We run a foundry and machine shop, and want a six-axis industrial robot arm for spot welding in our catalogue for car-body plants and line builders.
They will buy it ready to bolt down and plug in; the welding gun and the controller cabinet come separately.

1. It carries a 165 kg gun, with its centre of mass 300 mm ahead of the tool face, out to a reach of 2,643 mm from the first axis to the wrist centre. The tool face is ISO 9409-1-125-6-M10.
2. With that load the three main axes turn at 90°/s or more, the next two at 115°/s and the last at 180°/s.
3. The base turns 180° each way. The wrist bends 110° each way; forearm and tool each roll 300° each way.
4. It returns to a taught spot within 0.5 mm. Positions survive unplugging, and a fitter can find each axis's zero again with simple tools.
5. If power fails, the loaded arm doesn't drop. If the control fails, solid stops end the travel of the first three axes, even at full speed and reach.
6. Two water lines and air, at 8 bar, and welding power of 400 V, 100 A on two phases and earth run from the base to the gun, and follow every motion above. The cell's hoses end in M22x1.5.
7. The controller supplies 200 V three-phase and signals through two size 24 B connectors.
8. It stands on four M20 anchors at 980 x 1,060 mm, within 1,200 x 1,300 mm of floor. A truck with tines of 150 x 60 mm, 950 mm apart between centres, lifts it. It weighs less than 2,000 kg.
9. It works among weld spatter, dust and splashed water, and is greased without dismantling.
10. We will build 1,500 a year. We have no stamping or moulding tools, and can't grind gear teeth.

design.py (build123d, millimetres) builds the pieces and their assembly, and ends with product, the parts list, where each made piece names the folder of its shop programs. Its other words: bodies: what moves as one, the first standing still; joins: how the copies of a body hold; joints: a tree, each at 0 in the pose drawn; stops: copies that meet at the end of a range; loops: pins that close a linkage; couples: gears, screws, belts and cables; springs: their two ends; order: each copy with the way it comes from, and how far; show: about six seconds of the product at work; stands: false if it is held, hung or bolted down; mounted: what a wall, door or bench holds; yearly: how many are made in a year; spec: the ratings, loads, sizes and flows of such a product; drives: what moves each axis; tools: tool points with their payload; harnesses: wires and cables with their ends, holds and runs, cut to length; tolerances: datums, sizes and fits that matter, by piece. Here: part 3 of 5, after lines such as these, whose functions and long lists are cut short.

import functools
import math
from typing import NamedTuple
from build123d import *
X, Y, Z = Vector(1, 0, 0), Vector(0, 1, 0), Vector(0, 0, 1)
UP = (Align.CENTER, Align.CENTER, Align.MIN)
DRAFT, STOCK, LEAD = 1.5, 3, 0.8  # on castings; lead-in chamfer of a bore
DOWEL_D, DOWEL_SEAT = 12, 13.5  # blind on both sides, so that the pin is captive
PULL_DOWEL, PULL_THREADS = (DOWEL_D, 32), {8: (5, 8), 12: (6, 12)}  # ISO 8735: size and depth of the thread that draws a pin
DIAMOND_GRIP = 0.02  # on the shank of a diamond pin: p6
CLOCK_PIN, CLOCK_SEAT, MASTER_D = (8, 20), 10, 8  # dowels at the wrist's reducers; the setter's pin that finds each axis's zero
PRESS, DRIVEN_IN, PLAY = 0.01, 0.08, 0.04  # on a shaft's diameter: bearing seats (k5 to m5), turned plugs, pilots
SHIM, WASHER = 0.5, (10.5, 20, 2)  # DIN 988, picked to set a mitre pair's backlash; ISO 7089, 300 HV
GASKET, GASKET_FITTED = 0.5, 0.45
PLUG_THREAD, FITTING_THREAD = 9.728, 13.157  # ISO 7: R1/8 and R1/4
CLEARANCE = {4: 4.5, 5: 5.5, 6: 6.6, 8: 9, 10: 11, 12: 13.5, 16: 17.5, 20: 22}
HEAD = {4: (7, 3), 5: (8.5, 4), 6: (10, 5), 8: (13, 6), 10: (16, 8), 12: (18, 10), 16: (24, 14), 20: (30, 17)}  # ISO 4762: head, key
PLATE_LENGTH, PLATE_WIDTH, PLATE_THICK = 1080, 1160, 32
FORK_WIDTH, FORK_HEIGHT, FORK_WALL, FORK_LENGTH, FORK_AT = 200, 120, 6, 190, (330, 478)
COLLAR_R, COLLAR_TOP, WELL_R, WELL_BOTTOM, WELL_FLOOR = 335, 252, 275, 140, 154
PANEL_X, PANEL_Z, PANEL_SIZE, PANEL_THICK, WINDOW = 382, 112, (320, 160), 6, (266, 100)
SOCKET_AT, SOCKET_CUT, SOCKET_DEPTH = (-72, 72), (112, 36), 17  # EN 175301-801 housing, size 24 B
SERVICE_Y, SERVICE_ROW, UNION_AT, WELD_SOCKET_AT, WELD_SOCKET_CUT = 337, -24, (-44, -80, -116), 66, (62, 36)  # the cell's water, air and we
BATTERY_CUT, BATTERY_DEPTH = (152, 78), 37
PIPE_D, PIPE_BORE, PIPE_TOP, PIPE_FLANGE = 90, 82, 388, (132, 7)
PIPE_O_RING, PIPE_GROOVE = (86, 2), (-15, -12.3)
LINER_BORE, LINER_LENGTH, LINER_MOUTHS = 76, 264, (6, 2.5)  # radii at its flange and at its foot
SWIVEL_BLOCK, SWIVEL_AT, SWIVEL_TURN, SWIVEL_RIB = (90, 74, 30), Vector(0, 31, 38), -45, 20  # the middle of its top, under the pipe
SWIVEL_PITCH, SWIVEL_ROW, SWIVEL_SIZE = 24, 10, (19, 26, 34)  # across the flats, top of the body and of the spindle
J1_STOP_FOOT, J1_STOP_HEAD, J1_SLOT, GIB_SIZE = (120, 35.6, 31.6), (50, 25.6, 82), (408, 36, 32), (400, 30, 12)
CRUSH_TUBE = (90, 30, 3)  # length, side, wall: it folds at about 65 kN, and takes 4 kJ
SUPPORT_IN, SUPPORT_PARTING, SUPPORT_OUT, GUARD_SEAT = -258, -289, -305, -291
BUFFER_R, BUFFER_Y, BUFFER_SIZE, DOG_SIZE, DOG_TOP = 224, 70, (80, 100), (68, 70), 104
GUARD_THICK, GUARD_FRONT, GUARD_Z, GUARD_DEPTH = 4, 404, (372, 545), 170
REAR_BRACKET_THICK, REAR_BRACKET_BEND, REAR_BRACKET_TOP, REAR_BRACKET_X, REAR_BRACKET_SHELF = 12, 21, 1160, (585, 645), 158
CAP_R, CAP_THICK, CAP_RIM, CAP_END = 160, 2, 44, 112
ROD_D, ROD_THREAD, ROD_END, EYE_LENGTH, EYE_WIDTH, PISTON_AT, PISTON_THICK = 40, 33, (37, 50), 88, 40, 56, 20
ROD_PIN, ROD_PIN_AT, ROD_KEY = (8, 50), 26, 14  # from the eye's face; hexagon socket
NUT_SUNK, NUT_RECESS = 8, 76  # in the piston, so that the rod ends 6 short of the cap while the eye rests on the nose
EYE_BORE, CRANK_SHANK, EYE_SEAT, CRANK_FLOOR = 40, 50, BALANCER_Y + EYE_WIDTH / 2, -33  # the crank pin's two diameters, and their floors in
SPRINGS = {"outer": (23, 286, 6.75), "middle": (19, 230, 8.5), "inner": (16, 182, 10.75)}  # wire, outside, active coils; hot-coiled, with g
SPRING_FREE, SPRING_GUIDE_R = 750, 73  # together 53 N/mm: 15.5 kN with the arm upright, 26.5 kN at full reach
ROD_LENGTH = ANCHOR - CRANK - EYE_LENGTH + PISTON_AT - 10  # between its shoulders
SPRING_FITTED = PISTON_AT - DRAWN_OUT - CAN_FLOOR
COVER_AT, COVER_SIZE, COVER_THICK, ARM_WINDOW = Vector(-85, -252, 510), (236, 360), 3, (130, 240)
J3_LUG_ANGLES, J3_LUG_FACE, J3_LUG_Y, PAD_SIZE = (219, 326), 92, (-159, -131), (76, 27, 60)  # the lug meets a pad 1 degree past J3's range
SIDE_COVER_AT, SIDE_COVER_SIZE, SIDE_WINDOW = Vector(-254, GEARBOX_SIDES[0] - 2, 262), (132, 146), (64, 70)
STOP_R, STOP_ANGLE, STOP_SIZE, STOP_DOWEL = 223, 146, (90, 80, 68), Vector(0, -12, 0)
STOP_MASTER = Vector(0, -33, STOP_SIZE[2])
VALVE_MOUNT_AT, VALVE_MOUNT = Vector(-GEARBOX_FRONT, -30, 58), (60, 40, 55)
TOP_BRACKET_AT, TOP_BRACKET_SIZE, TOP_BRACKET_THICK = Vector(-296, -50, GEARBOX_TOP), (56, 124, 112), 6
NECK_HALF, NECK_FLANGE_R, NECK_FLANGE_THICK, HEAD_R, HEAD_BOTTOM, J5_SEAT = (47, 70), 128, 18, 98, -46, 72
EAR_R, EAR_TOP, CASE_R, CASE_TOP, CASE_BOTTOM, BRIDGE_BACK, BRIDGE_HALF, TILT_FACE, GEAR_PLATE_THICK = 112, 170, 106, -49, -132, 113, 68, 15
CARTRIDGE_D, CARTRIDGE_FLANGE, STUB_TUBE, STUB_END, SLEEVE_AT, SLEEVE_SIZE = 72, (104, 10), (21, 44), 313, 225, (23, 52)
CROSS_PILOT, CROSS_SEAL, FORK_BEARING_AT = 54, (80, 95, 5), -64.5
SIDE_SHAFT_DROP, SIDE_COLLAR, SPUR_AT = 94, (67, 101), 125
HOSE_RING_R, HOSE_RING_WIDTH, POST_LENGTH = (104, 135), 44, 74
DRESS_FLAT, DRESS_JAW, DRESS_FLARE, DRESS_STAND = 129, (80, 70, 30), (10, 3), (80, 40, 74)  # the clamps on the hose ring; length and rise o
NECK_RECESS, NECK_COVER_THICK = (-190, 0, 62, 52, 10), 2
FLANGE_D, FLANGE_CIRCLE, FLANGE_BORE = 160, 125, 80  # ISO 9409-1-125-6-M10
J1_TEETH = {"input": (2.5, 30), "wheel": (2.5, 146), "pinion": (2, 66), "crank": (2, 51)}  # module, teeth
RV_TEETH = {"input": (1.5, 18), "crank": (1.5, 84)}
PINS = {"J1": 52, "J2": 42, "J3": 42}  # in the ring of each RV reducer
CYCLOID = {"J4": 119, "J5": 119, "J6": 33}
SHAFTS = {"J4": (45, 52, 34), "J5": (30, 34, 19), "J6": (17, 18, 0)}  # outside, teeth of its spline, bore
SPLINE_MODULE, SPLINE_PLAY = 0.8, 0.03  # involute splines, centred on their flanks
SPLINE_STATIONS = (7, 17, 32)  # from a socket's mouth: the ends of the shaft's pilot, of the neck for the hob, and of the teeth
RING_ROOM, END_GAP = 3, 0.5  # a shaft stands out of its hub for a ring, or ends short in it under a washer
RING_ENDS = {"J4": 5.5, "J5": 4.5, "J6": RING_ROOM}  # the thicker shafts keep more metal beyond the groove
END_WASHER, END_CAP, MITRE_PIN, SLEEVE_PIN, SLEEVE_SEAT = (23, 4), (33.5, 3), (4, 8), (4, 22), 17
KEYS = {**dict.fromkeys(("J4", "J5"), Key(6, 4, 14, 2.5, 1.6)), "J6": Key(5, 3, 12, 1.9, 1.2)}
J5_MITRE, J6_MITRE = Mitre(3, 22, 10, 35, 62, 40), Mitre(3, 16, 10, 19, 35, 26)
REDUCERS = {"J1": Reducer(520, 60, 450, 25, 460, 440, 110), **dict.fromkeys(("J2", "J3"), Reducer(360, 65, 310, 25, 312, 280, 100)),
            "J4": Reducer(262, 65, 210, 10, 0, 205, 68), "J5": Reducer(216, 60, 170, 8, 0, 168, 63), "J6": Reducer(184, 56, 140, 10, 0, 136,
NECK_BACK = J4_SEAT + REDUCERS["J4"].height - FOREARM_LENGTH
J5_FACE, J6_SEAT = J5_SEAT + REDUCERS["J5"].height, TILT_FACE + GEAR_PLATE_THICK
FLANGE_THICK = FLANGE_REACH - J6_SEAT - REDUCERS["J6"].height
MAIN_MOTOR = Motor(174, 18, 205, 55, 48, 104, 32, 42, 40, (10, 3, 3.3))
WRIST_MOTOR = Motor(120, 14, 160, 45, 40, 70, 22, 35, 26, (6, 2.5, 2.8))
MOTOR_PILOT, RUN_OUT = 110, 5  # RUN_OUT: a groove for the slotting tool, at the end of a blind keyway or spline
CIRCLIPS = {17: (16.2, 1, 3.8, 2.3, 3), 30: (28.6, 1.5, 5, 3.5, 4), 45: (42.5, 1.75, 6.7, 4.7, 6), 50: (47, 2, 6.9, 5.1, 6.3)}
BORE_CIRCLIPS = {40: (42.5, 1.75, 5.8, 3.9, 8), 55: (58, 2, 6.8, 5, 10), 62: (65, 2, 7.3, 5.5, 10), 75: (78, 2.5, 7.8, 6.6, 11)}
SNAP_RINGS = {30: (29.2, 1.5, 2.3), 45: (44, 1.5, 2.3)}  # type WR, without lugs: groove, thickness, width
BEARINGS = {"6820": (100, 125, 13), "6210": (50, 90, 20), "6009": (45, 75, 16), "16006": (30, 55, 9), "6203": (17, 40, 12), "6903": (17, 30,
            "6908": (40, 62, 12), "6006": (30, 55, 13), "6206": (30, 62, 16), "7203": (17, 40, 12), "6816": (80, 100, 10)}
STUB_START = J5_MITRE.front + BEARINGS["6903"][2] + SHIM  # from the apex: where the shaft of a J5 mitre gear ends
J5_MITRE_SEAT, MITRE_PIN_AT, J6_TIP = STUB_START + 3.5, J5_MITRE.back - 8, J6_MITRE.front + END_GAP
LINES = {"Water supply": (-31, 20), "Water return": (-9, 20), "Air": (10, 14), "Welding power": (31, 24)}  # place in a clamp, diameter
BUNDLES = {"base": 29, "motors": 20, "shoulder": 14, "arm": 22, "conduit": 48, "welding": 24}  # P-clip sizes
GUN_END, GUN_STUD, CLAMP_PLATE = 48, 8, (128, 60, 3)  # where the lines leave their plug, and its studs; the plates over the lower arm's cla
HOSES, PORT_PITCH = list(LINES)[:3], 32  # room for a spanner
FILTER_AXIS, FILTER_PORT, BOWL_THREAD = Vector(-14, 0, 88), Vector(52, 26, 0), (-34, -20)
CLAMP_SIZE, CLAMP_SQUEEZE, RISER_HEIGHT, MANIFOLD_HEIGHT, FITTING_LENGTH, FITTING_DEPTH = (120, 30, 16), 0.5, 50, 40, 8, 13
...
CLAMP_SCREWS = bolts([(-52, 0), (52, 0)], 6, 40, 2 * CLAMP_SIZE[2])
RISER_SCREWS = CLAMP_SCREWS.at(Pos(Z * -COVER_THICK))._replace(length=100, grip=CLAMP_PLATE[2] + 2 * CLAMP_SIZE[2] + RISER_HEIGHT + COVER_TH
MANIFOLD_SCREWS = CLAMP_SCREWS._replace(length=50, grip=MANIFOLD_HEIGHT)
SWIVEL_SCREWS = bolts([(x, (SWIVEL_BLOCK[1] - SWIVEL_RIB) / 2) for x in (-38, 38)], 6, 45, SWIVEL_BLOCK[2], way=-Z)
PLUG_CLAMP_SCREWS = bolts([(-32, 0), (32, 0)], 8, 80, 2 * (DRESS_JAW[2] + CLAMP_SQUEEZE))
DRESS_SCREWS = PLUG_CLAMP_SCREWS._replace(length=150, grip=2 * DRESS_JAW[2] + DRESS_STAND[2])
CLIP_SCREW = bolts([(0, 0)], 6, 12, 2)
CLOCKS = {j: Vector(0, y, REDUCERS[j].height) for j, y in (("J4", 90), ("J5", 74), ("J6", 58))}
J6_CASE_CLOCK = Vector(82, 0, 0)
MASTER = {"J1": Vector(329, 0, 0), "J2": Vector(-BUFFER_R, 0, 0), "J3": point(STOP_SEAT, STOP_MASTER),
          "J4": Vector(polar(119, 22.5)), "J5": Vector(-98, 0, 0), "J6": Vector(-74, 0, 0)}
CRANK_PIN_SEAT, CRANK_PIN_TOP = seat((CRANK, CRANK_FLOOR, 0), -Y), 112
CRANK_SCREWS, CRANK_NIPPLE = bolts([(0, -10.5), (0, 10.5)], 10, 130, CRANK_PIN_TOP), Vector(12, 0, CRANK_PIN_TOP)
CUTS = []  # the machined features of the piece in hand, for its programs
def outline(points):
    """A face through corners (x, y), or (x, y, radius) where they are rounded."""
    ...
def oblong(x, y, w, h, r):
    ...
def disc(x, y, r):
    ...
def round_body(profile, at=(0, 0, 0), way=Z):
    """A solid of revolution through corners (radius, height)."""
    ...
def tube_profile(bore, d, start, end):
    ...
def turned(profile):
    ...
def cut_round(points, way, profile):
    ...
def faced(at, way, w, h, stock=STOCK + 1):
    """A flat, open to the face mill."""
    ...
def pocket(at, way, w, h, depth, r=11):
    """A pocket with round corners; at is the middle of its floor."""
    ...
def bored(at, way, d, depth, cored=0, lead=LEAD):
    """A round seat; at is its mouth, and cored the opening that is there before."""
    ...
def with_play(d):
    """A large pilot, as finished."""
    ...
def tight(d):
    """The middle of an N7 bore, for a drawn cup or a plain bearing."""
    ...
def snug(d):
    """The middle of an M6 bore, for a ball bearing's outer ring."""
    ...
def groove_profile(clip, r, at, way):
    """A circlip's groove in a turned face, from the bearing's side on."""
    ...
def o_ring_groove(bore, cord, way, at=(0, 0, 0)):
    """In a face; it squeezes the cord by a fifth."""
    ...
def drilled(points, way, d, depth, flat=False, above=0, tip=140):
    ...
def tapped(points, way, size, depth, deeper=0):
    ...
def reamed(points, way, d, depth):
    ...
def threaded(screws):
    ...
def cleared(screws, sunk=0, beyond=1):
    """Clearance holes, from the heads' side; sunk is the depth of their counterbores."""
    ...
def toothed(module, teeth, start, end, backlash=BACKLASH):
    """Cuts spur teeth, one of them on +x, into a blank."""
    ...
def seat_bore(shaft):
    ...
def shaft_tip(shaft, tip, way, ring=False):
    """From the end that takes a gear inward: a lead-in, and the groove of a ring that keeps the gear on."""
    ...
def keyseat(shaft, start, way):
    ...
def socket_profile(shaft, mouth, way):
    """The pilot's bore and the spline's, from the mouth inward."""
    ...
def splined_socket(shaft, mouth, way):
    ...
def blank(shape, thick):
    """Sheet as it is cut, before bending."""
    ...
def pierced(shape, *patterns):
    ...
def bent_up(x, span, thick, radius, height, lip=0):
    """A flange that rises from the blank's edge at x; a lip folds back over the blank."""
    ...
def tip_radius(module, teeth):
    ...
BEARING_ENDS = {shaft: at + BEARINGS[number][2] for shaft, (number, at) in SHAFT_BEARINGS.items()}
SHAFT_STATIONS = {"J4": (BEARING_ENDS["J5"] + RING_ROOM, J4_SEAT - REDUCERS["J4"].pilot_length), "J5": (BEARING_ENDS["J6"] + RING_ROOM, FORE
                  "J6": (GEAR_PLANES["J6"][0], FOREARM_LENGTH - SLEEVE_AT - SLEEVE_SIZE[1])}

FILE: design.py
def long_shaft(shaft):
    """At the elbow its gear and bearing sit between two rings; its hardened spline slides into the wrist."""
    (d, teeth, bore), (start, mouth) = SHAFTS[shaft], SHAFT_STATIONS[shaft]
    r, neck, tip = (d - PLAY) / 2, SPLINE_MODULE * teeth / 2 - 1.1, tip_radius(SPLINE_MODULE, teeth)
    pilot, spline, end = (mouth - start + z for z in SPLINE_STATIONS)
    *groove, (_, beyond) = groove_profile(CIRCLIPS[d], (d + PRESS) / 2, BEARING_ENDS[shaft] - start, 1)
    with BuildPart() as piece:
        turned([(bore / 2, 0), *shaft_tip(shaft, 0, 1, ring=True), *groove, (r, beyond), (r, pilot - 2), (tip, pilot), (neck, pilot), (neck, spline), (tip, spline),
                (tip, end - 0.8), (tip - 0.8, end), (bore / 2, end)])
        keyseat(shaft, RING_ENDS[shaft], 1)
        toothed(SPLINE_MODULE, teeth, spline, end, SPLINE_PLAY)
    return piece.part


def make_j4_shaft():
    return long_shaft("J4")


def make_j5_shaft():
    return long_shaft("J5")


def make_j6_shaft():
    """Between its bearing and the sleeve it would whirl at 3500 rpm; it runs at 2600."""
    return long_shaft("J6")


def make_j5_stub_shaft():
    """Carries the J5 mitre gear in the cartridge, and the J6 stub shaft inside it; z runs from the apex back to the socket for the J5 shaft."""
    (bore, d), r, (_, room, width) = STUB_TUBE, SHAFTS["J5"][0] / 2, BEARINGS["6803"]
    front, rear, journal = J5_MITRE.back + BEARINGS["6006"][2], STUB_END - BEARINGS["6908"][2], (BEARINGS["6908"][0] + PRESS) / 2
    socket, floor = socket_profile("J5", STUB_END, -1), SLEEVE_AT - width - 0.3
    groove = socket[-1][1]
    with BuildPart() as stub:
        turned([(bore / 2, STUB_START), *shaft_tip("J5", STUB_START, 1), (r + PRESS / 2, front), (18, front), (18, front + 2), (d / 2, front + 6), (d / 2, rear), (journal, rear),
                (journal, STUB_END - 0.5), (journal - 0.5, STUB_END), *socket, (r, groove), (r, groove - RUN_OUT), (room / 2, groove - RUN_OUT), (room / 2, floor), (bore / 2, floor)])
        splined_socket("J5", STUB_END, -1)
        keyseat("J5", J5_MITRE_SEAT, 1)
        drilled([Vector(-r, 0, MITRE_PIN_AT)], -X, MITRE_PIN[0], 6, above=1)  # through the gear's hub, once that is on
    return stub.part


def mitre_end(tip, way):
    """The keyseat for a J6 mitre gear, and the thread for the screw of its end washer."""
    keyseat("J6", tip, way)
    threaded(END_SCREW.at(seat(Z * tip, Z * -way)))


def make_j6_stub_shaft():
    """z runs back from the apex."""
    r, front, rear, end = (SHAFTS["J6"][0] + PRESS) / 2, J6_MITRE.back + BEARINGS["6903"][2], SLEEVE_AT - BEARINGS["6803"][2], SLEEVE_AT + SLEEVE_SEAT
    with BuildPart() as stub:
        turned([(0, J6_TIP), *shaft_tip("J6", J6_TIP, 1), (r, front), (9.5, front), (9.5, rear), (r, rear), *shaft_tip("J6", end, -1)[::-1], (0, end)])
        mitre_end(J6_TIP, 1)
        drilled([Vector(r, 0, end - SLEEVE_SEAT / 2)], X, SLEEVE_PIN[0], 2 * r, above=1)  # through the sleeve, once that is on
    return stub.part


def make_j6_sleeve():
    """Pressed and pinned on the stub shaft at z = 0; the J6 shaft slides into its other end."""
    (d, end), r = SLEEVE_SIZE, seat_bore("J6") / 2
    socket = socket_profile("J6", end, -1)
    with BuildPart() as sleeve:
        turned([(9.75, 0), (9.75, 1), (d / 2, 1), (d / 2, end), *socket, (r, socket[-1][1]), (r, 0)])
        splined_socket("J6", end, -1)
        drilled([Vector(d / 2, 0, SLEEVE_SEAT / 2)], X, SLEEVE_PIN[0], d + 1)
    return sleeve.part


def make_cross_shaft():
    """Its two end screws clamp gears and bearings together."""
    end = SIDE_SHAFT_DROP - J6_TIP
    with BuildPart() as shaft:
        turned([(0, J6_TIP), *shaft_tip("J6", J6_TIP, 1), *shaft_tip("J6", end, -1)[::-1], (0, end)])
        mitre_end(J6_TIP, 1)
        mitre_end(end, -1)
    return shaft.part


def make_side_shaft():
    """z runs from its mitre gear's apex."""
    r, journal, (rear, front) = (SHAFTS["J6"][0] + PRESS) / 2, (BEARINGS["6206"][0] + PRESS) / 2, SIDE_COLLAR
    start, lead, shoulder, end = J6_MITRE.back + SHIM, rear - BEARINGS["6006"][2], SPUR_AT - 1, SPUR_AT + 17
    with BuildPart() as shaft:
        turned([(0, J6_TIP), *shaft_tip("J6", J6_TIP, 1), (r, start), (12, start), (12, lead - 6), (journal, lead), (journal, rear), (18, rear), (18, front), (journal, front),
                *groove_profile(CIRCLIPS[30], journal, front + BEARINGS["6206"][2], 1), (journal, shoulder - 1), (journal - 1, shoulder), (r, shoulder),
                *shaft_tip("J6", end, -1, ring=True)[::-1], (0, end)])
        mitre_end(J6_TIP, 1)
        keyseat("J6", end - RING_ROOM, -1)
    return shaft.part


def make_end_washer():
    with BuildPart() as washer:
        turned(tube_profile(CLEARANCE[END_SCREW.size], END_WASHER[0], 0, END_WASHER[1]))
    return washer.part


def make_end_cap():
    """Holds the J5 mitre gear on the reducer's input; it centres in the gear's empty bearing seat."""
    (d, thick), (_, bore, width), hole = END_CAP, BEARINGS["6903"], CLEARANCE[END_CAP_SCREW.size] / 2
    with BuildPart() as cap:
        turned([(hole, -thick), (d / 2, -thick), (d / 2, 0), (bore / 2 - 0.05, 0), (bore / 2 - 0.05, width - 0.5), (bore / 2 - 0.5, width), (hole, width)])
    return cap.part


# ================================================================ Turned pieces

def make_cable_pipe():
    (flange, thick), r, top = PIPE_FLANGE, (PIPE_D - PLAY) / 2, PIPE_TOP - WELL_FLOOR
    (start, end), floor = PIPE_GROOVE, PIPE_D / 2 - 0.8 * PIPE_O_RING[1]
    with BuildPart() as pipe:
        turned([(PIPE_BORE / 2 + 2, -26), (r - 1, -26), (r, -25), (r, start), (floor, start), (floor, end), (r, end), (r, 0), (flange / 2, 0), (flange / 2, thick),
                (r, thick), (r, top - 3), (r - 1, top), (PIPE_BORE / 2 + 2, top), (PIPE_BORE / 2, top - 6), (PIPE_BORE / 2, -20)])
        drilled(PIPE_SCREWS.points, -Z, CLEARANCE[6], thick + 1)
    return pipe.part


def make_pipe_liner():
    """Keeps the lines off the steel of the cable pipe; z = 0 is the pipe's top."""
    (top, foot), bore, r = LINER_MOUTHS, LINER_BORE / 2, (PIPE_BORE + DRIVEN_IN) / 2
    with BuildPart() as liner:
        turned([(bore, -LINER_LENGTH), (r - 0.15, -LINER_LENGTH), (r - 0.15, -42), (r, -40), (r, 0), (PIPE_D / 2, 0), (PIPE_D / 2, top), (bore, top)])
        for end, radius in ((-1, top), (0, foot)):
            fillet(liner.edges().filter_by(GeomType.CIRCLE).group_by(Axis.Z)[end].sort_by(SortBy.RADIUS)[0], radius)
    return liner.part


def make_bearing_cartridge():
    """Goes into the wrist's neck with both stub shafts and their gears; its flange is the pilot for the J4 reducer."""
    (_, d, width), (flange, thick), rear = BEARINGS["6006"], CARTRIDGE_FLANGE, BEARINGS["6908"][1] / 2
    r, rim, wall, face = (CARTRIDGE_D - PLAY) / 2, (flange - PLAY) / 2, snug(d) / 2, -NECK_BACK - J5_MITRE.back
    with BuildPart() as cartridge:
        turned([(rear + 0.5, -thick), (rim - 1, -thick), (rim, 1 - thick), (rim, 0), (r, 0), (r, 88), (r - 1, 91), (r - 1, face + 6), (wall + 0.5, face + 6), (wall, face + 5.5),
                *groove_profile(BORE_CIRCLIPS[d], wall, face, 1)[::-1], (wall, face - width), (24, face - width), (24, 8), (rear, 8), (rear, 0.5 - thick)])
        cleared(CARTRIDGE_SCREWS, thick - CARTRIDGE_SCREWS.grip, 0)
    return cartridge.part


def make_cross_cartridge():
    """The wrist's second trunnion: the fork's bearing and seal run outside it, the cross shaft's bearings inside."""
    (_, d, width), journal, pilot = BEARINGS["7203"], (BEARINGS["6816"][0] + PRESS) / 2, (CROSS_PILOT - PLAY) / 2
    wall, top, end = snug(d) / 2, -J6_MITRE.back, FORK_BEARING_AT - 2.5
    with BuildPart() as cartridge:
        turned([(16, top + 3), (pilot - 2, top + 3), (pilot, top + 1), (pilot, HEAD_BOTTOM), (journal - 1, HEAD_BOTTOM), (journal, HEAD_BOTTOM - 2), (journal, FORK_BEARING_AT),
                (43, FORK_BEARING_AT), (43, end), (23, end), (wall, end + 3), *groove_profile(BORE_CIRCLIPS[d], wall, top - 2 * width, -1)[::-1], (wall, top), (16, top)])
        cleared(CROSS_SCREWS, 6, 0)
    return cartridge.part


def flanged_pin(flange, pilot, shoulder, journal, length, screws, dowels=()):
    """z = 0 is the flange's seat."""
    r, j = pilot / 2, (journal - PLAY) / 2
    with BuildPart() as pin:
        turned([(0, shoulder - length), (j - 1, shoulder - length), (j, shoulder - length + 2), (j, shoulder), (r - 1, shoulder), (r, shoulder + 1), (r, 0),
                (flange / 2, 0), (flange / 2, PIN_FLANGE_THICK - 2), (flange / 2 - 2, PIN_FLANGE_THICK), (0, PIN_FLANGE_THICK)])
        cleared(screws, PIN_FLANGE_THICK - screws.grip)
        if dowels:
            reamed([p + Z * PIN_FLANGE_THICK for p in dowels], Z, DOWEL_D, PIN_FLANGE_THICK + 1)
    return pin.part


def make_shoulder_pin():
    """It has 1 of play in the side support, so that the needle bearing centres it; two dowels then carry the bearing's load. Its shoulder stays 3 off the arm."""
    return flanged_pin(150, 69, SUPPORT_OUT - SUPPORT_IN, 50, 28, PIN_SCREWS["shoulder"], SHOULDER_DOWELS)  # reamed together with the support, once it is centred


def make_trunnion_pin():
    return flanged_pin(124, 60 - PLAY, SUPPORT_OUT - SUPPORT_IN - STOCK + 0.25, 40, 20, PIN_SCREWS["trunnion"])


def make_crank_pin():
    """z = 0 is the floor of its bore. Two screws keep it from turning, and draw its shoulder on to the eye's inner ring, and that on to the far cheek."""
    r, shank, shoulder, top = (EYE_BORE - PLAY / 2) / 2, (CRANK_SHANK - PLAY / 2) / 2, CRANK_FLOOR - EYE_SEAT + EYE_WIDTH, CRANK_PIN_TOP
    with BuildPart() as pin:
        turned([(0, 1), (r - 1, 1), (r, 3), (r, shoulder), (shank - 1, shoulder), (shank, shoulder + 2), (shank, top - 5), (28, top - 5), (28, top - 1), (27, top), (0, top)])
        cleared(CRANK_SCREWS, beyond=0)
        tapped([CRANK_NIPPLE], Z, 6, 8, top - shoulder + EYE_WIDTH / 2 - 6)  # grease for the eye's bearing
        drilled([Vector(r, 0, shoulder - EYE_WIDTH / 2)], X, 3, r - CRANK_NIPPLE.X)
    return pin.part


def make_access_plug():
    with BuildPart() as plug:
        turned([(0, -14), (31, -14), (32 + DRIVEN_IN / 2, -12), (32 + DRIVEN_IN / 2, 0), (36, 0), (36, 2), (35, 3), (0, 3)])
    return plug.part


def make_centring_plug():
    end = J5_FACE - EAR_TOP - 5
    with BuildPart() as plug:
        turned([(0, end), (29, end), (30 + DRIVEN_IN / 2, end + 2), (30 + DRIVEN_IN / 2, 0), (36, 0), (36, 7), (35, 8), (0, 8)])
        tapped([Z * 8], Z, 6, 8, -end)
        tapped(spots(Z * 8, Z, circle(38, 2)), Z, 10, 16)  # for a puller
    return plug.part


def make_balancer_rod():
    r, t, start, end = (ROD_D - PLAY) / 2, ROD_THREAD / 2, -ROD_END[0], ROD_LENGTH + ROD_END[1]
    with BuildPart() as rod:
        turned([(0, start), (t - 1.5, start), (t, start + 1.5), (t, -4), (t - 1.5, -4), (t - 1.5, 0), (r - 1, 0), (r, 2), (r, ROD_LENGTH), (t - 1.5, ROD_LENGTH),
                (t - 1.5, ROD_LENGTH + 4), (t, ROD_LENGTH + 4), (t, end - 1.5), (t - 1.5, end), (ROD_KEY / 2, end), (ROD_KEY / 2, end - 16), (0, end - 16)])
        CUTS.append(dict(kind="hexagon", flats=ROD_KEY + 0.1, start=end - 12, end=end))
        with BuildSketch(Plane.XY.offset(end)):
            RegularPolygon((ROD_KEY + 0.1) / 2, 6, major_radius=False)
        extrude(amount=-12, mode=Mode.SUBTRACT)
        drilled([Vector(t, 0, -ROD_PIN_AT)], X, ROD_PIN[0], ROD_THREAD + 1)  # together with the eye, once that is tight
    return rod.part


def make_piston():
    with BuildPart() as piston:
        turned([(16.6, -10), (SPRING_GUIDE_R - 2, -10), (SPRING_GUIDE_R, -8), (SPRING_GUIDE_R, 0), (144, 0), (144, 10), (60, PISTON_THICK), (NUT_RECESS / 2, PISTON_THICK),
                (NUT_RECESS / 2, PISTON_THICK - NUT_SUNK), (16.6, PISTON_THICK - NUT_SUNK)])
    return piston.part


def balancer_spring(which):
    """The room that its coils take."""
    wire, outside, _ = SPRINGS[which]
    with BuildPart() as spring:
        turned(tube_profile(outside - 2 * wire, outside, 0, SPRING_FITTED))
    return spring.part


def make_outer_spring():
    return balancer_spring("outer")


def make_middle_spring():
    """Wound left-handed, so that it can't catch in its neighbours."""
    return balancer_spring("middle")


def make_inner_spring():
    return balancer_spring("inner")


def make_balancer_cap():
    """Spun; z = 0 is the inside of its end."""
    depth, r = CAP_END - CAP_THICK - CAP_RIM, CAP_R - CAP_THICK
    with BuildPart() as cap:
        turned([(5, -CAP_THICK), (CAP_R, -CAP_THICK, 20 + CAP_THICK), (CAP_R, depth), (r, depth), (r, 0, 20), (5, 0)])
        for screw in CAP_SCREWS:
            cleared(screw.at(CAP_SEAT.inverse()))
    return cap.part


def make_clip_post():
    with BuildPart() as post:
        turned(tube_profile(8, 18, 0, POST_LENGTH))
    return post.part


def make_tool_flange():
    """ISO 9409-1-125-6-M10."""
    r, top, register = FLANGE_D / 2, FLANGE_THICK, REDUCERS["J6"].output / 2
    with BuildPart() as flange:
        turned([(0, 0), (register, 0), (register, -1.5), (register + 0.5, -2), (r, -2), (r, top - 1), (r - 1, top), (FLANGE_BORE / 2 + 0.5, top), (FLANGE_BORE / 2, top - 0.5),
                (FLANGE_BORE / 2, top - 8), (0, top - 8)])
        cleared(OUTPUT_BOLTS["J6"][0].at(CARRIER_SEATS["J6"]), 9)
        tapped(spots(Z * top, Z, circle(FLANGE_CIRCLE, 6)), Z, 10, 16)
        reamed([Vector(0, -FLANGE_CIRCLE / 2, top)], Z, 10, 12)
        reamed([MASTER["J6"] + Z * top], Z, MASTER_D, top + 3)
        reamed([point(CARRIER_SEATS["J6"], CLOCKS["J6"])], -Z, CLOCK_PIN[0], CLOCK_SEAT)
    return flange.part


# ================================================================ Milled, sawn and sheet pieces

def eye_outline():
    return [(-45, -45, 44), (30, -45, 40), (58, -27, 24), (EYE_LENGTH, -27, 2), (EYE_LENGTH, 27, 2), (58, 27, 24), (30, 45, 40), (-45, 45, 44)]


def make_rod_eye():
    with BuildPart() as eye:
        extrude(outline(eye_outline()), 25, both=True)
        for way in (Z, -Z):
            pocket(way * 19 - X * 2, way, 116, 120, 6)
        bored(Z * 19, Z, tight(62), 30)  # spherical plain bearing GE40
        bored(Z * -11, Z, 57, 9, lead=0)
        tapped([X * EYE_LENGTH], X, ROD_THREAD, ROD_END[0] + 3)
        drilled([Vector(EYE_LENGTH - ROD_PIN_AT, 0, 25)], Z, ROD_PIN[0], ROD_PIN[1] + 1)
    return eye.part


def make_gear_plate():
    """Closes the side pinion's pocket; the J6 reducer's pilot goes through it into the tilting housing."""
    plan = outline([(92, -92, 91), (92, 92, 91), (-62, 92, 90), (-135, 62, 16), (-135, -62, 16), (-62, -92, 90)])
    holes = disc(0, 0, REDUCERS["J6"].pilot / 2 + 0.3), disc(J6_CASE_CLOCK.X, 0, CLEARANCE[CLOCK_PIN[0]] / 2)
    with BuildPart() as plate:
        blank(pierced(plan.cut(*holes).face(), CASE_BOLTS["J6"], GEAR_PLATE_SCREWS), GEAR_PLATE_THICK)
    return plate.part


def make_hose_ring():
    """Half of the drum that keeps the dress pack off the wrist's bolts."""
    with BuildPart() as ring:
        revolve(Plane.YZ * outline(tube_profile(*(2 * r for r in HOSE_RING_R), 0, HOSE_RING_WIDTH)), -Axis.Z, 180)
        split(bisect_by=Plane.YZ.offset(0.5))
        cleared(RING_SCREWS, 10, 0)
        drilled([MASTER["J4"] + Z * HOSE_RING_WIDTH], Z, MASTER_D + 2, HOSE_RING_WIDTH)
        faced(DRESS_SEAT.position, X, DRESS_JAW[0] + 4, HOSE_RING_WIDTH + 4, HOSE_RING_R[1] - DRESS_FLAT + 1)
        threaded(PLUG_CLAMP_SCREWS.at(DRESS_SEAT))
    return ring.part


def dress_groove():
    r, end, (flare, rise) = BUNDLES["conduit"] / 2, DRESS_JAW[1] / 2, DRESS_FLARE
    return [(r + rise, -end), (r, flare - end), (r, end - flare), (r + rise, end)]


def make_dress_clamp():
    """One jaw for the wrist's bundle; z = 0 is its back. The flares keep the hoses from bending over an edge."""
    end = DRESS_JAW[1] / 2
    with BuildPart() as jaw:
        Box(*DRESS_JAW, align=UP)
        cut_round([Z * (DRESS_JAW[2] + CLAMP_SQUEEZE)], Y, [(0, -end), *dress_groove(), (0, end)])
        drilled(DRESS_SCREWS.points, -Z, CLEARANCE[DRESS_SCREWS.size], DRESS_JAW[2] + 1)
        drilled([Vector()], -Z, CLEARANCE[GUN_STUD], 10)
    return jaw.part


def make_dress_stand():
    with BuildPart() as stand:
        Box(*DRESS_STAND, align=UP)
        drilled(DRESS_SCREWS.points, -Z, CLEARANCE[DRESS_SCREWS.size], DRESS_STAND[2] + 1)
    return stand.part


def make_hose_clamp():
    """One jaw; z = 0 is its back. Its grooves are shallower than half a line."""
    with BuildPart() as jaw:
        Box(*CLAMP_SIZE, align=UP)
        for x, d in LINES.values():
            with Locations((x, 0, CLAMP_SIZE[2] + CLAMP_SQUEEZE)):
                Cylinder(d / 2, CLAMP_SIZE[1], rotation=(90, 0, 0), mode=Mode.SUBTRACT)
        drilled(CLAMP_SCREWS.points, -Z, CLEARANCE[6], CLAMP_SIZE[2] + 1)
    return jaw.part


def make_clamp_riser():
    with BuildPart() as riser:
        Box(*CLAMP_SIZE[:2], RISER_HEIGHT, align=UP)
        drilled(CLAMP_SCREWS.points, -Z, CLEARANCE[6], RISER_HEIGHT + 1)
    return riser.part


def port_seat(line, way):
    return seat(Vector(PORT_PITCH * (HOSES.index(line) - 1), 0, MANIFOLD_HEIGHT / 2) + way * (CLAMP_SIZE[1] / 2), way)


def make_junction_block():
    with BuildPart() as block:
        Box(*CLAMP_SIZE[:2], MANIFOLD_HEIGHT, align=UP)
        tapped([port_seat(name, Y).position for name in HOSES], Y, FITTING_THREAD, CLAMP_SIZE[1] + 4, 3)
        threaded(CLIP_SCREW.at(CLIP_SEATS["junction"]))
        cleared(MANIFOLD_SCREWS)
    return block.part


def make_swivel_block():
    """Leads water and air from the service panel's hoses up into the three swivels; z = 0 is its top."""
    with BuildPart() as block:
        Box(*SWIVEL_BLOCK, align=(Align.CENTER, Align.CENTER, Align.MAX))
        tapped([p.position for p in SWIVEL_SEATS], Z, FITTING_THREAD, FITTING_DEPTH + 2, 4)
        tapped([p.position for p in FEED_SEATS], Y, FITTING_THREAD, FITTING_DEPTH + 2, 43)
        cleared(SWIVEL_SCREWS)
    return block.part


def make_j1_stop():
    """The gib holds its foot in the base's slot, and the turret's dog pushes its head."""
    (length, width, foot), (head, narrow, height) = J1_STOP_FOOT, J1_STOP_HEAD
    with BuildPart() as stop:
        Box(length, width, foot, align=UP)
        with Locations((0, (narrow - width) / 2)):
            Box(head, narrow, height, align=UP)
    return stop.part


def make_stop_gib():
    with BuildPart() as gib:
        Box(*GIB_SIZE, align=UP)
        cleared(GIB_BOLTS)
    return gib.part


def make_crush_tube():
    """Renewed after a crash."""
    length, side, wall = CRUSH_TUBE
    with BuildPart() as tube:
        with BuildSketch(Plane.YZ):
            with Locations((0, side / 2)):
                RectangleRounded(side, side, 2 * wall)
                RectangleRounded(side - 2 * wall, side - 2 * wall, wall, mode=Mode.SUBTRACT)
        extrude(amount=length)
        cleared(CRUSH_SCREW)
    return tube.part


def make_j3_stop():
    with BuildPart() as stop:
        Box(*STOP_SIZE, align=UP)
        cleared(STOP_BOLTS, STOP_SIZE[2] - STOP_BOLTS.grip)
        reamed([STOP_DOWEL], -Z, DOWEL_D, DOWEL_SEAT + 0.5)
        reamed([STOP_MASTER], Z, MASTER_D, 16)
        tapped([STOP_DOWEL + Z * STOP_SIZE[2]], Z, 8, 14)  # to draw it off its dowel
        for place in PAD_SEATS:
            threaded(PAD_BOLTS.at(place))
    return stop.part


def make_valve_mount():
    with BuildPart() as mount:
        Box(*VALVE_MOUNT, align=UP)
        cleared(VALVE_MOUNT_SCREWS, VALVE_MOUNT[2] - VALVE_MOUNT_SCREWS.grip)
        tapped([Vector(0, VALVE_MOUNT[1] / 2, z) for z in (14, 40)], Y, 6, 12)  # underneath, for the gun's air valve
    return mount.part

def make_fork_pocket():
    with BuildPart() as fork:
        with BuildSketch(Plane.XZ):
            with Locations((0, FORK_HEIGHT / 2)):
                RectangleRounded(FORK_WIDTH, FORK_HEIGHT, 2 * FORK_WALL)
                RectangleRounded(FORK_WIDTH - 2 * FORK_WALL, FORK_HEIGHT - 2 * FORK_WALL, FORK_WALL, mode=Mode.SUBTRACT)
        extrude(amount=FORK_LENGTH / 2, both=True)
        drilled(FORK_BOLTS.points, -Z, CLEARANCE[12], FORK_WALL + 1)
        drilled([p + Z * FORK_HEIGHT for p in FORK_BOLTS.points], Z, CLEARANCE[12], FORK_WALL + 1)  # for the driver
    return fork.part


def make_floor_plate():
    top = Pos(Z * PLATE_THICK)
    with BuildPart() as plate:
        blank(oblong(0, 0, PLATE_LENGTH, PLATE_WIDTH, 20), PLATE_THICK)
        drilled(spots(top.position, Z, corners(PLATE_LENGTH / 2 - 50, PLATE_WIDTH / 2 - 50)), Z, 24, PLATE_THICK + 1)  # for M20 anchors
        for screws in (FOOT_BOLTS, FORK_BOLTS.at(*FORK_SEATS)):
            tapped(screws.at(top).points, Z, screws.size, PLATE_THICK + 5)
    return plate.part


def sheet_threads(screws, thick):
    tapped([Vector(p.X, p.Y, thick) for p in screws.points], Z, screws.size, thick + 2)


def make_connector_panel():
    with BuildPart() as panel:
        blank(pierced(oblong(0, 0, *PANEL_SIZE, 6).cut(*(oblong(x, 0, *SOCKET_CUT, 3) for x in SOCKET_AT)).face(), PANEL_SCREWS), PANEL_THICK)
        sheet_threads(SOCKET_SCREWS.at(*SOCKET_SEATS), PANEL_THICK)
        sheet_threads(EARTH_SCREW, PANEL_THICK)
    return panel.part


def make_service_panel():
    with BuildPart() as panel:
        blank(pierced(oblong(0, 0, *PANEL_SIZE, 6).cut(oblong(WELD_SOCKET_AT, SERVICE_ROW, *WELD_SOCKET_CUT, 3)).face(), PANEL_SCREWS), PANEL_THICK)
        sheet_threads(WELD_SOCKET_SCREWS.at(WELD_SOCKET_SEAT), PANEL_THICK)
        tapped([place.position for place in UNION_SEATS], Z, 22, PANEL_THICK + 3)
    return panel.part


def make_front_cover():
    with BuildPart() as cover:
        blank(pierced(oblong(0, 0, *PANEL_SIZE, 6).cut(oblong(0, 0, *BATTERY_CUT, 3)).face(), PANEL_SCREWS), PANEL_THICK)
        sheet_threads(BATTERY_SCREWS, PANEL_THICK)
    return cover.part


def make_arm_cover():
    with BuildPart() as cover:
        blank(pierced(oblong(0, 0, *COVER_SIZE, 12), COVER_SCREWS, RISER_SCREWS.at(*RISER_SEATS)), COVER_THICK)
    return cover.part


def make_clamp_plate():
    length, width, thick = CLAMP_PLATE
    waist = [oblong(0, side * width / 2, length - 52, 22, 5) for side in (1, -1)]
    with BuildPart() as plate:
        blank(pierced(oblong(0, 0, length, width, 4).cut(*waist).face(), CLAMP_SCREWS), thick)
    return plate.part


def make_neck_cover():
    _, _, length, width, corner = NECK_RECESS
    with BuildPart() as cover:
        blank(oblong(0, 0, length - 6, width - 6, corner - 3), NECK_COVER_THICK)
    return cover.part


def make_wrist_cover():
    with BuildPart() as cover:
        blank(pierced(disc(0, 0, CASE_R), WRIST_COVER_SCREWS), COVER_THICK)
    return cover.part


def make_wrist_gasket():
    with BuildPart() as gasket:
        blank(pierced(disc(0, 0, CASE_R).cut(disc(0, 0, 88)).face(), WRIST_COVER_SCREWS), GASKET)
    return gasket.part


def gearbox_lid():
    post = POST_SCREW.at(SIDE_COVER_SEAT.inverse() * CLIP_SEATS["elbow side"])
    return pierced(oblong(0, 0, *SIDE_COVER_SIZE, 6), SIDE_COVER_SCREWS, post)


def make_gearbox_cover():
    with BuildPart() as cover:
        blank(gearbox_lid(), COVER_THICK)
    return cover.part


def make_gearbox_gasket():
    with BuildPart() as gasket:
        blank(gearbox_lid().cut(oblong(0, 0, *SIDE_WINDOW, 11)).face(), GASKET)
    return gasket.part


def make_cable_guard():
    """x forward, y up."""
    low, high = GUARD_Z
    with BuildPart() as guard:
        blank(pierced(outline([(211, low, 4), (GUARD_FRONT, low), (GUARD_FRONT, high), (GUARD_FRONT - 36, high + 26, 10), (270, high + 4, 90), (211, 483, 84)]), GUARD_SCREWS), GUARD_THICK)
        bent_up(GUARD_FRONT, GUARD_Z, GUARD_THICK, GUARD_THICK, GUARD_DEPTH)
    return guard.part


def make_rear_bracket():
    """x up, y forward."""
    top, (near, far) = REAR_BRACKET_TOP, REAR_BRACKET_X
    strut = [(900, -330, 6), (900, -372, 6), (962, -384, 20), (1085, -505, 12), (1085, -far, 12), (top, -far), (top, -near), (1122, -near, 8), (1122, -490, 20),
             (1012, -385, 8), (1034, -368, 6), (1074, -244, 6), (1036, -232, 6), (990, -330, 20)]
    with BuildPart() as bracket:
        blank(outline(strut), REAR_BRACKET_THICK)
        bent_up(top, (-far, -near), REAR_BRACKET_THICK, REAR_BRACKET_BEND, REAR_BRACKET_SHELF)
        cleared(REAR_BRACKET_SCREWS)
        for name in ("upper", "rear"):
            screws = CLAMP_SCREWS.at(CLAMP_SEATS[name])
            tapped(screws.points, screws.way, screws.size, REAR_BRACKET_THICK + 2)
    return bracket.part


def make_top_bracket():
    (depth, width, height), thick = TOP_BRACKET_SIZE, TOP_BRACKET_THICK
    edge = depth / 2 - 2 * thick
    with BuildPart() as bracket:
        blank(pierced(outline([(-depth / 2, -width / 2), (edge, -width / 2), (edge, width / 2), (-depth / 2, width / 2)]), TOP_BRACKET_SCREWS), thick)
        bent_up(edge, (-width / 2, width / 2), thick, thick + 1, height, edge + depth / 2)
        tapped(CLAMP_SCREWS.at(CLAMP_SEATS["top"]).points, Z, CLAMP_SCREWS.size, thick + 2)
        drilled([TOOL_SOCKET_SEAT.position], X, 22, thick + 2)
        tapped(TOOL_SOCKET_SCREWS.at(TOOL_SOCKET_SEAT).points, X, TOOL_SOCKET_SCREWS.size, thick + 2)
    return bracket.part


# ================================================================ Bought units

GAP = 0.05  # between the parts of a unit that turn in each other


def o_ring_size(joint):
    return (REDUCERS[joint].pilot + 2, 3) if joint in PINS else (REDUCERS[joint].pilot + 2, 2)


MOTOR_O_RINGS = {MAIN_MOTOR: (125, 3), WRIST_MOTOR: (112, 2)}


def carrier_profile(joint, gap):
    """Two flanges in the main bearings, with the pin ring between them."""
    unit = REDUCERS[joint]
    r, waist = min(unit.pilot / 2 - 8, unit.output / 2) + gap, round(0.58 * unit.height)
    return [(r, -unit.pilot_length), (r, 8 + gap), (r - 12, 8 + gap), (r - 12, waist - gap), (with_play(unit.output) / 2 + gap, waist - gap), (with_play(unit.output) / 2 + gap, unit.height)]


def reducer_case(joint):
    unit, screws = REDUCERS[joint], CASE_BOLTS[joint]
    pilot, rim = with_play(unit.pilot) / 2, unit.flange / 2
    nose = [(unit.nose / 2, unit.thick), (unit.nose / 2, unit.height - 8), (0, unit.height - 8)] if unit.nose else [(0, unit.thick)]
    with BuildPart() as case:
        turned([(0, -unit.pilot_length), (pilot - 1, -unit.pilot_length), (pilot, 1 - unit.pilot_length), (pilot, 0), (rim, 0), (rim, unit.thick - 1), (rim - 1, unit.thick), *nose])
        cut_round([(0, 0, 0)], Z, [(0, -unit.pilot_length), *carrier_profile(joint, GAP), (0, unit.height)])
        cleared(screws, unit.thick - screws.grip)
        o_ring_groove(*o_ring_size(joint), -Z)
        if joint == "J6":
            reamed([J6_CASE_CLOCK], -Z, CLOCK_PIN[0], CLOCK_SEAT - GEAR_PLATE_THICK + 1)
            reamed([MASTER[joint] + Z * unit.thick], Z, MASTER_D, 12)
        elif joint in CYCLOID:
            drilled([MASTER[joint]], -Z, MASTER_D + 2, unit.thick)
    return case.part


def crank_profile(joint, gap=0):
    """A crankshaft, with the eccentrics as one collar."""
    start, end = (-10, 108) if joint == "J1" else (-47, 88)
    return [(0, start - gap), (12 + gap, start - gap), (12 + gap, 12 - gap), (17 + gap, 12 - gap), (17 + gap, 52 + gap), (12 + gap, 52 + gap), (12 + gap, end + 60 * gap), (0, end + 60 * gap)]


def crank_places(joint):
    (module, sun), (_, teeth) = (J1_TEETH["pinion"], J1_TEETH["crank"]) if joint == "J1" else RV_TEETH.values()
    return [spin(a) * Pos(module * (sun + teeth) / 2, 0) * spin(180 + 180 / teeth) for a in (0, 120, 240)]


def crank_gear(joint):
    size, start, end = (J1_TEETH["crank"], 86, 104) if joint == "J1" else (RV_TEETH["crank"], -42, -26.5)
    with BuildPart() as crank:
        turned(tube_profile(0, 2 * tip_radius(*size), start, end))
        cut_round([Z * (end if joint == "J1" else start)], Z, tube_profile(36, 60, -3, 3))
        turned(crank_profile(joint))
        toothed(*size, start, end)
    return crank.part


def input_profile(joint, gap=0):
    unit, r = REDUCERS[joint], {"J4": 30, "J5": 18, "J6": 13}[joint] + gap
    return [(0, -unit.pilot_length), (r, -unit.pilot_length), (r, 12 - gap), (r + 5, 12 - gap), (r + 5, 30 + gap), (r, 30 + gap), (r, unit.height - 13 + 160 * gap), (0, unit.height - 13 + 160 * gap)]


def reducer_input(joint):
    """The eccentric shaft of a wrist reducer."""
    with BuildPart() as shaft:
        turned(input_profile(joint))
        if joint == "J4":
            Hole(18)
            socket = socket_profile(joint, -REDUCERS[joint].pilot_length, 1)
            cut_round([(0, 0, 0)], Z, [(0, socket[0][1]), *socket, (0, socket[-1][1])])
            splined_socket(joint, socket[0][1], 1)
        else:
            ring = joint == "J6"
            tip, start, shoulder = ([SPUR_AT - J6_SEAT + z for z in (1, 1 + RING_ROOM, 19)] if ring else
                                    [z - J5_SEAT for z in (STUB_START, J5_MITRE_SEAT, J5_MITRE.back + SHIM)])
            turned(tube_profile(0, SHAFTS[joint][0] + 6, shoulder, 0))
            turned([(0, tip), *shaft_tip(joint, tip, 1, ring), ((SHAFTS[joint][0] + PRESS) / 2, shoulder), (0, shoulder)])
            keyseat(joint, start, 1)
            if not ring:
                threaded(END_CAP_SCREW)
    return shaft.part


def reducer_carrier(joint):
    unit = REDUCERS[joint]
    top = Z * unit.height
    with BuildPart() as carrier:
        turned([(0, -unit.pilot_length), *carrier_profile(joint, 0), (0, unit.height)])
        if joint in PINS:
            cut_round([p.position for p in crank_places(joint)], Z, crank_profile(joint, GAP))
            bored(top, Z, *((345, 28) if joint == "J1" else (166, 10)))
            Hole(56 if joint == "J1" else 20)
        else:
            cut_round([(0, 0, 0)], Z, input_profile(joint, GAP))
            bored(top, Z, *((CARTRIDGE_FLANGE[0], CARTRIDGE_FLANGE[1] + 1) if joint == "J4" else (60 + DRIVEN_IN + 2 * PLAY, 7)))
            reamed([CLOCKS[joint]], Z, CLOCK_PIN[0], CLOCK_SEAT + 1 if joint == "J6" else CLOCK_SEAT)
        if joint == "J1":
            bored(top - Z * 28, Z, BEARINGS["6820"][1], 15)
        for screws in OUTPUT_BOLTS[joint]:
            threaded(screws)
    return carrier.part


def motor_sockets(motor):
    """The mouths of the power socket and the pulse coder's."""
    return Vector(motor.size / 2 + 14, 0, 28 - motor.stator), Vector(motor.size * 0.38 + 14, 0, -motor.stator - motor.brake - motor.coder / 2)


def motor_stator(motor):
    power, r = motor_sockets(motor)[0], motor.socket / 2
    with BuildPart() as stator:
        with BuildSketch():
            RectangleRounded(motor.size, motor.size, 8)
        extrude(amount=-motor.flange)
        with BuildSketch():
            RegularPolygon(motor.size / 2 - 1, 8, major_radius=False, rotation=22.5)
        extrude(amount=-motor.stator)
        Cylinder((MOTOR_PILOT - PLAY) / 2, 6, align=UP)
        add(round_body([(0, -16), (r + 4, -16), (r + 4, -10), (r, -10), (r, 0), (0, 0)], power, X))
        cut_round([(0, 0, 0)], Z, tube_profile(0, motor.rotor + 2, 16 - motor.stator, -motor.flange - 8))
        Hole(motor.shaft / 2 + 4 + GAP)
        cleared(MOTOR_BOLTS[motor])
        o_ring_groove(*MOTOR_O_RINGS[motor], Z)
    return stator.part


def motor_rotor(motor):
    """Shaft with its key, magnets, brake disc and code disc."""
    r, journal, front, rear = (motor.shaft - PRESS) / 2, motor.shaft / 2 + 4, -motor.flange - 8 - GAP, 16 - motor.stator + GAP
    brake, code = -motor.stator - 10, -motor.stator - motor.brake - 8
    with BuildPart() as rotor:
        turned([(0, motor.shaft_length), (r - 1, motor.shaft_length), (r, motor.shaft_length - 1), (r, 8), (journal, 8), (journal, front), (journal + 5, front), (journal + 5, front - 8),
                (motor.rotor / 2, front - 8), (motor.rotor / 2, rear + 8), (journal + 5, rear + 8), (journal + 5, rear), (journal, rear), (journal, brake),
                (motor.rotor / 2, brake), (motor.rotor / 2, brake - 6), (6, brake - 6), (6, code), (28, code), (28, code - 2), (0, code - 2)])
        with BuildSketch(Plane.YZ):
            with Locations((0, motor.shaft_length / 2 + 4)):
                SlotOverall(motor.shaft_length - 16, motor.key[0] - PRESS, rotation=90)
        extrude(amount=r + motor.key[1])
        threaded(DRAW_BOLTS[motor])
    return rotor.part


def motor_brake(motor):
    with BuildPart() as brake:
        with BuildSketch(Plane.XY.offset(-motor.stator)):
            RegularPolygon(motor.size / 2 - 3, 8, major_radius=False, rotation=22.5)
        extrude(amount=-motor.brake)
        bored(Z * -motor.stator, Z, motor.rotor + 6, 16.3)
        Hole(8)
    return brake.part


def pulse_coder(motor):
    top = -motor.stator - motor.brake
    with BuildPart() as cap:
        with BuildSketch(Plane.XY.offset(top)):
            RegularPolygon(motor.size * 0.38, 8, major_radius=False, rotation=22.5)
        extrude(amount=-motor.coder)
        fillet(cap.edges().group_by(Axis.Z)[0], 6)
        add(round_body(tube_profile(0, 21, -16, 0), motor_sockets(motor)[1], X))
        bored(Z * top, Z, 76, motor.coder - 6, lead=0)
    return cap.part


def coder_board(motor):
    with BuildPart() as board:
        with Locations(Z * (-motor.stator - motor.brake - 16)):
            Cylinder(38, 1.6)
            with GridLocations(30, 24, 2, 2):
                Box(12, 10, 5)
    return board.part


@functools.cache
def ring(bore, d, width):
    with BuildPart() as piece:
        turned(tube_profile(bore, d, 0, width))
    return piece.part


def raceway(number, gap):
    """The inner ring's outside, with the row of balls as one collar."""
    bore, d, width = BEARINGS[number]
    r, balls = (bore / 2 + share * (d - bore) + gap for share in (0.16, 0.34))
    return [(r, 0), (r, 0.3 * width - gap / 2), (balls, 0.3 * width - gap / 2), (balls, 0.7 * width + gap / 2), (r, 0.7 * width + gap / 2), (r, width)]


def inner_ring(number):
    bore, _, width = BEARINGS[number]
    with BuildPart() as piece:
        turned([(bore / 2, 0), *raceway(number, 0), (bore / 2, width)])
    return piece.part


def outer_ring(number):
    _, d, width = BEARINGS[number]
    with BuildPart() as piece:
        turned([(d / 2, 0), *raceway(number, GAP), (d / 2, width)])
    return piece.part


def eye_bearing(inner):
    """Spherical plain bearing GE40-LO."""
    with BuildPart() as piece:
        if inner:
            Sphere(26.5)
            Cylinder(23, EYE_WIDTH)
            Hole(EYE_BORE / 2)
        else:
            Cylinder(31, 22)
            Sphere(26.5 + GAP, mode=Mode.SUBTRACT)
    return piece.part


def shaft_seal(bore, d, width):
    with BuildPart() as seal:
        turned([(bore / 2 + 1, 0), (d / 2, 0), (d / 2, width), (d / 2 - 2, width), (d / 2 - 2, 2), (bore / 2 + 2.5, 2), (bore / 2 + 2.5, width - 1), (bore / 2, width - 1), (bore / 2, width - 2)])
    return seal.part


def circlip(shaft):
    groove, thick, lug, width, gap = CIRCLIPS[shaft]
    inner, eye = groove / 2, min(2.5, 0.45 * lug)
    side = gap / 2 + eye
    down = math.sqrt((inner + lug - eye) ** 2 - side ** 2)
    with BuildPart() as clip:
        with BuildSketch() as flat:
            with Locations((0, 0.2 * width)):
                Circle(inner + 0.8 * width)
            with Locations((-side, -0.6 * inner), (side, -0.6 * inner)):
                Rectangle(2 * eye, inner + lug, align=(Align.CENTER, Align.MAX))
            Circle(inner + lug, mode=Mode.INTERSECT)
            Circle(inner, mode=Mode.SUBTRACT)
            Rectangle(gap, inner + 2 * lug, align=(Align.CENTER, Align.MAX), mode=Mode.SUBTRACT)
            fillet(flat.vertices(), 0.15 * width)
            with Locations((-side, -down), (side, -down)):
                Circle(eye / 2, mode=Mode.SUBTRACT)
        extrude(amount=thick)
    return clip.part


def snap_ring(shaft):
    groove, thick, width = SNAP_RINGS[shaft]
    with BuildPart() as clip:
        turned(tube_profile(groove, groove + 2 * width, 0, thick))
        Box(3, groove, 2 * thick, align=(Align.CENTER, Align.MAX, Align.CENTER), mode=Mode.SUBTRACT)
    return clip.part


def parallel_key(shaft):
    with BuildPart() as key:
        with BuildSketch():
            SlotOverall(KEYS[shaft].length, KEYS[shaft].width)
        extrude(amount=KEYS[shaft].height)
    return key.part


def bore_circlip(bore):
    groove, thick, lug, width, gap = BORE_CIRCLIPS[bore]
    outer, side = groove / 2, gap / 2 + 2.5
    with BuildPart() as clip:
        with BuildSketch():
            Circle(outer)
            with Locations((0, -0.2 * width)):
                Circle(outer - 0.8 * width, mode=Mode.SUBTRACT)
            with Locations((0, -outer)):
                RectangleRounded(gap + 10, 2 * lug + 1, 1.5)
            Circle(outer, mode=Mode.INTERSECT)
            Rectangle(gap, 2 * outer, align=(Align.CENTER, Align.MAX), mode=Mode.SUBTRACT)
            with Locations((-side, lug - 1.6 - outer), (side, lug - 1.6 - outer)):
                Circle(1, mode=Mode.SUBTRACT)
        extrude(amount=thick)
    return clip.part


def o_ring(bore, cord):
    """Placed in its groove, which begins at z = 0."""
    with BuildPart() as seal:
        Torus((bore + cord) / 2, cord / 2)
    return Pos(Z * (0.4 * cord)) * seal.part


@functools.cache
def cap_screw(size, length):
    head, key = HEAD[size]
    with BuildPart() as screw:
        turned([(0, -length), (size / 2 - 0.6, -length), (size / 2, 0.6 - length), (size / 2, 0), (head / 2, 0), (head / 2, 0.9 * size), (head / 2 - 0.09 * size, size), (0, size)])
        with BuildSketch(Plane.XY.offset(size)):
            RegularPolygon(key / 2, 6, major_radius=False)
        extrude(amount=-0.55 * size, mode=Mode.SUBTRACT)
    return screw.part


def set_screw(size, length):
    r = size / 2
    with BuildPart() as screw:
        turned([(0, -length), (0.7 * r, -length), (r, 0.3 * r - length), (r, -0.2 * r), (0.8 * r, 0), (0, 0)])
        with BuildSketch():
            RegularPolygon(r / 2, 6, major_radius=False)
        extrude(amount=-0.4 * size, mode=Mode.SUBTRACT)
    return screw.part


def dowel(d=DOWEL_D, length=28, diamond=False, pull=False):
    """A diamond pin is pressed in, so that it can't turn; its free half is a sliding fit, and locates along y only."""
    pressed = length - CLOCK_SEAT if pull else length / 2
    with BuildPart() as pin:
        Cylinder((d + (DIAMOND_GRIP if diamond else PRESS * pull)) / 2, length, align=UP)
        chamfer(pin.edges().filter_by(GeomType.CIRCLE), 1)
        if pull:
            Cylinder(PULL_THREADS[d][0] / 2, PULL_THREADS[d][1], align=UP, mode=Mode.SUBTRACT)
        if diamond:
            add(Pos(Z * pressed) * ring(d - PLAY, d + 2, length), mode=Mode.SUBTRACT)
            for side in (1, -1):
                relief = outline([(side * x * d, y * d) for x, y in ((0.04, -0.6), (0.6, -0.6), (0.6, 0.6), (0.04, 0.6), (0.38, 0))])
                extrude(Pos(Z * pressed) * relief, length, dir=Z, mode=Mode.SUBTRACT)
    return pin.part


def spring_pin(d, length):
    with BuildPart() as pin:
        Cylinder(d / 2, length)
        chamfer(pin.edges().filter_by(GeomType.CIRCLE), 0.6)
        Hole(d / 2 - round(0.19 * d, 1))
        Box(d, 1, length, align=(Align.MIN, Align.CENTER, Align.CENTER), mode=Mode.SUBTRACT)
    return pin.part


def lock_washer():
    with BuildPart() as washer:
        with BuildSketch():
            Circle(5.5)
            Circle(3.2, mode=Mode.SUBTRACT)
            with PolarLocations(5.5, 8):
                Rectangle(2.2, 1.8, mode=Mode.SUBTRACT)
        extrude(amount=-0.7)
    return washer.part


def piston_nut():
    with BuildPart() as nut:
        with BuildSketch():
            RegularPolygon(25, 6, major_radius=False)
            Circle(ROD_THREAD / 2, mode=Mode.SUBTRACT)
        extrude(amount=26)
    return nut.part


def grease_nipple():
    with BuildPart() as nipple:
        with BuildSketch():
            RegularPolygon(3.5, 6, major_radius=False, rotation=30)
        extrude(amount=3)
        turned([(0, -5.5), (2.4, -5.5), (3, -4.9), (3, 3), (2.45, 4.4), (2.45, 5.8), (3.25, 6.8), (3.25, 7.9), (1.6, 10.5), (1, 10.5), (1, 10), (0, 10)])
        with Locations(Z * 9.6):
            Sphere(0.9)
        cut_round([(0, 0, 0)], Z, tube_profile(0, 2.5, -5.5, 3))
    return nipple.part


def outlet_plug():
    r = PLUG_THREAD / 2
    with BuildPart() as plug:
        turned([(0, -8), (r - 0.6, -8), (r, -7.4), (r, 0), (0, 0)])
        with BuildSketch():
            RegularPolygon(2.5, 6, major_radius=False)
        extrude(amount=-4, mode=Mode.SUBTRACT)
    return plug.part


def tool_socket():
    with BuildPart() as socket:
        extrude(oblong(0, 0, 28, 52, 6), TOOL_SOCKET_SCREWS.grip)
        turned(tube_profile(0, 21, -14, 22))
        cleared(TOOL_SOCKET_SCREWS)
    return socket.part


def hose_fitting():
    with BuildPart() as fitting:
        with BuildSketch():
            RegularPolygon(8.5, 6, major_radius=False, rotation=30)
        extrude(amount=FITTING_LENGTH)
        turned(tube_profile(0, FITTING_THREAD, -FITTING_DEPTH, 0))
        Hole(4)
    return fitting.part


def spindle_profile(gap=0):
    """A swivel's spindle, with its row of balls as one collar."""
    return [(0, 4 - gap), (5.5 + gap, 4 - gap), (5.5 + gap, 14 - gap), (7.5 + gap, 14 - gap), (7.5 + gap, 20 + gap), (5.5 + gap, 20 + gap), (5.5 + gap, SWIVEL_SIZE[1] + 1)]


def swivel_body():
    flats, top, _ = SWIVEL_SIZE
    with BuildPart() as body:
        with BuildSketch():
            RegularPolygon(flats / 2, 6, major_radius=False, rotation=30)
        extrude(amount=top)
        turned(tube_profile(0, FITTING_THREAD, -FITTING_DEPTH, 0))
        cut_round([(0, 0, 0)], Z, [*spindle_profile(GAP), (0, top + 1)])
        Hole(4)
    return body.part


def swivel_spindle():
    flats, top, end = SWIVEL_SIZE
    with BuildPart() as spindle:
        turned([*spindle_profile(), (flats / 2, top + 1), (flats / 2, end), (0, end)])
        Hole(4)
    return spindle.part


def bulkhead_union():
    """The robot's hose goes on its inner end, and the cell's on the outer."""
    with BuildPart() as union:
        with BuildSketch():
            RegularPolygon(13.5, 6, major_radius=False, rotation=30)
        extrude(amount=9)
        turned(tube_profile(0, 22, -FITTING_DEPTH, 22))
        Hole(4)
    return union.part


def gun_coupling():
    """The plug that ends the wrist's lines; a clamp holds it by its barrel, between two collars; its two locking studs lie in the jaws."""
    r, collar, neck = BUNDLES["conduit"] / 2, BUNDLES["conduit"] / 2 + DRESS_FLARE[1] + 2, DRESS_JAW[1] / 2 + 0.2
    with BuildPart() as coupling:
        turned([(0, -30), (r - 4, -30), (r - 4, -42), (collar - 1, -42), (collar, -41), (collar, -neck), (r, -neck), (r, neck), (collar, neck), (collar, GUN_END - 5), (r, GUN_END), (0, GUN_END)])
        Cylinder(GUN_STUD / 2, 2 * r + GUN_STUD, rotation=(0, 90, 0))
        cut_round(spots(Z * -30, Z, circle(24, 4)), Z, tube_profile(0, 10, 0, 18))
    return coupling.part


def buffer():
    (d, length), stud = BUFFER_SIZE, BUFFER_STUD.size / 2
    with BuildPart() as piece:
        turned([(0, -BUFFER_STUD.length), (stud, -BUFFER_STUD.length), (stud, 0), (d / 2, 0), (d / 2, length, 4), (0, length)])
    return piece.part


def stop_pad():
    with BuildPart() as pad:
        extrude(oblong(0, 0, *PAD_SIZE[:2], 3), PAD_SIZE[2])
        cleared(PAD_BOLTS, PAD_SIZE[2])
    return pad.part


def clip_centre(d):
    return Vector(-d / 2 - 9, 0, d / 2 + 3)


@functools.cache
def p_clip(d):
    """Band and liner as one; the origin is under its screw."""
    centre = clip_centre(d)
    with BuildPart() as clip:
        with BuildSketch(Plane.XZ):
            with Locations(((centre.X + 8) / 2, 1)):
                Rectangle(8 - centre.X, 2)
            with Locations((centre.X, centre.Z)):
                Circle(d / 2 + 2.8)
                Circle(d / 2, mode=Mode.SUBTRACT)
        extrude(amount=7.5, both=True)
        cleared(CLIP_SCREW)
    return clip.part


def panel_unit(flange, outside, inside, screws):
    """A box that a flange holds in a panel's cut-out."""
    with BuildPart() as unit:
        extrude(oblong(0, 0, *flange, 5), screws.grip)
        extrude(oblong(0, 0, *outside[:2], 5), outside[2])
        extrude(oblong(0, 0, *outside[:2], 5), -inside)
        cleared(screws)
    return unit.part


def filter_head():
    """With its bracket; the inlet's elbow points up, and the outlet's down."""
    low, high = BOWL_THREAD
    with BuildPart() as head:
        add(round_body([(0, high), (28, high), (28, low), (33, low), (33, 14), (35, 14), (35, 26, 4), (10, 28), (10, 52), (0, 52)], FILTER_AXIS, Y))
        add(round_body(tube_profile(0, 20, -FILTER_PORT.X - 10, FILTER_PORT.X + 10), FILTER_AXIS, X))
        add([round_body(tube_profile(0, 17, 0, FILTER_PORT.Y), FILTER_AXIS + X * (side * FILTER_PORT.X), Y * side) for side in (1, -1)])
        with Locations((0, 50, 0)):
            Box(44, 30, 3, align=UP)
        with Locations((-6, 36.5, 0)):
            Box(32, 3, FILTER_AXIS.Z + 12, align=UP)
        cleared(FILTER_SCREWS)
    return head.part
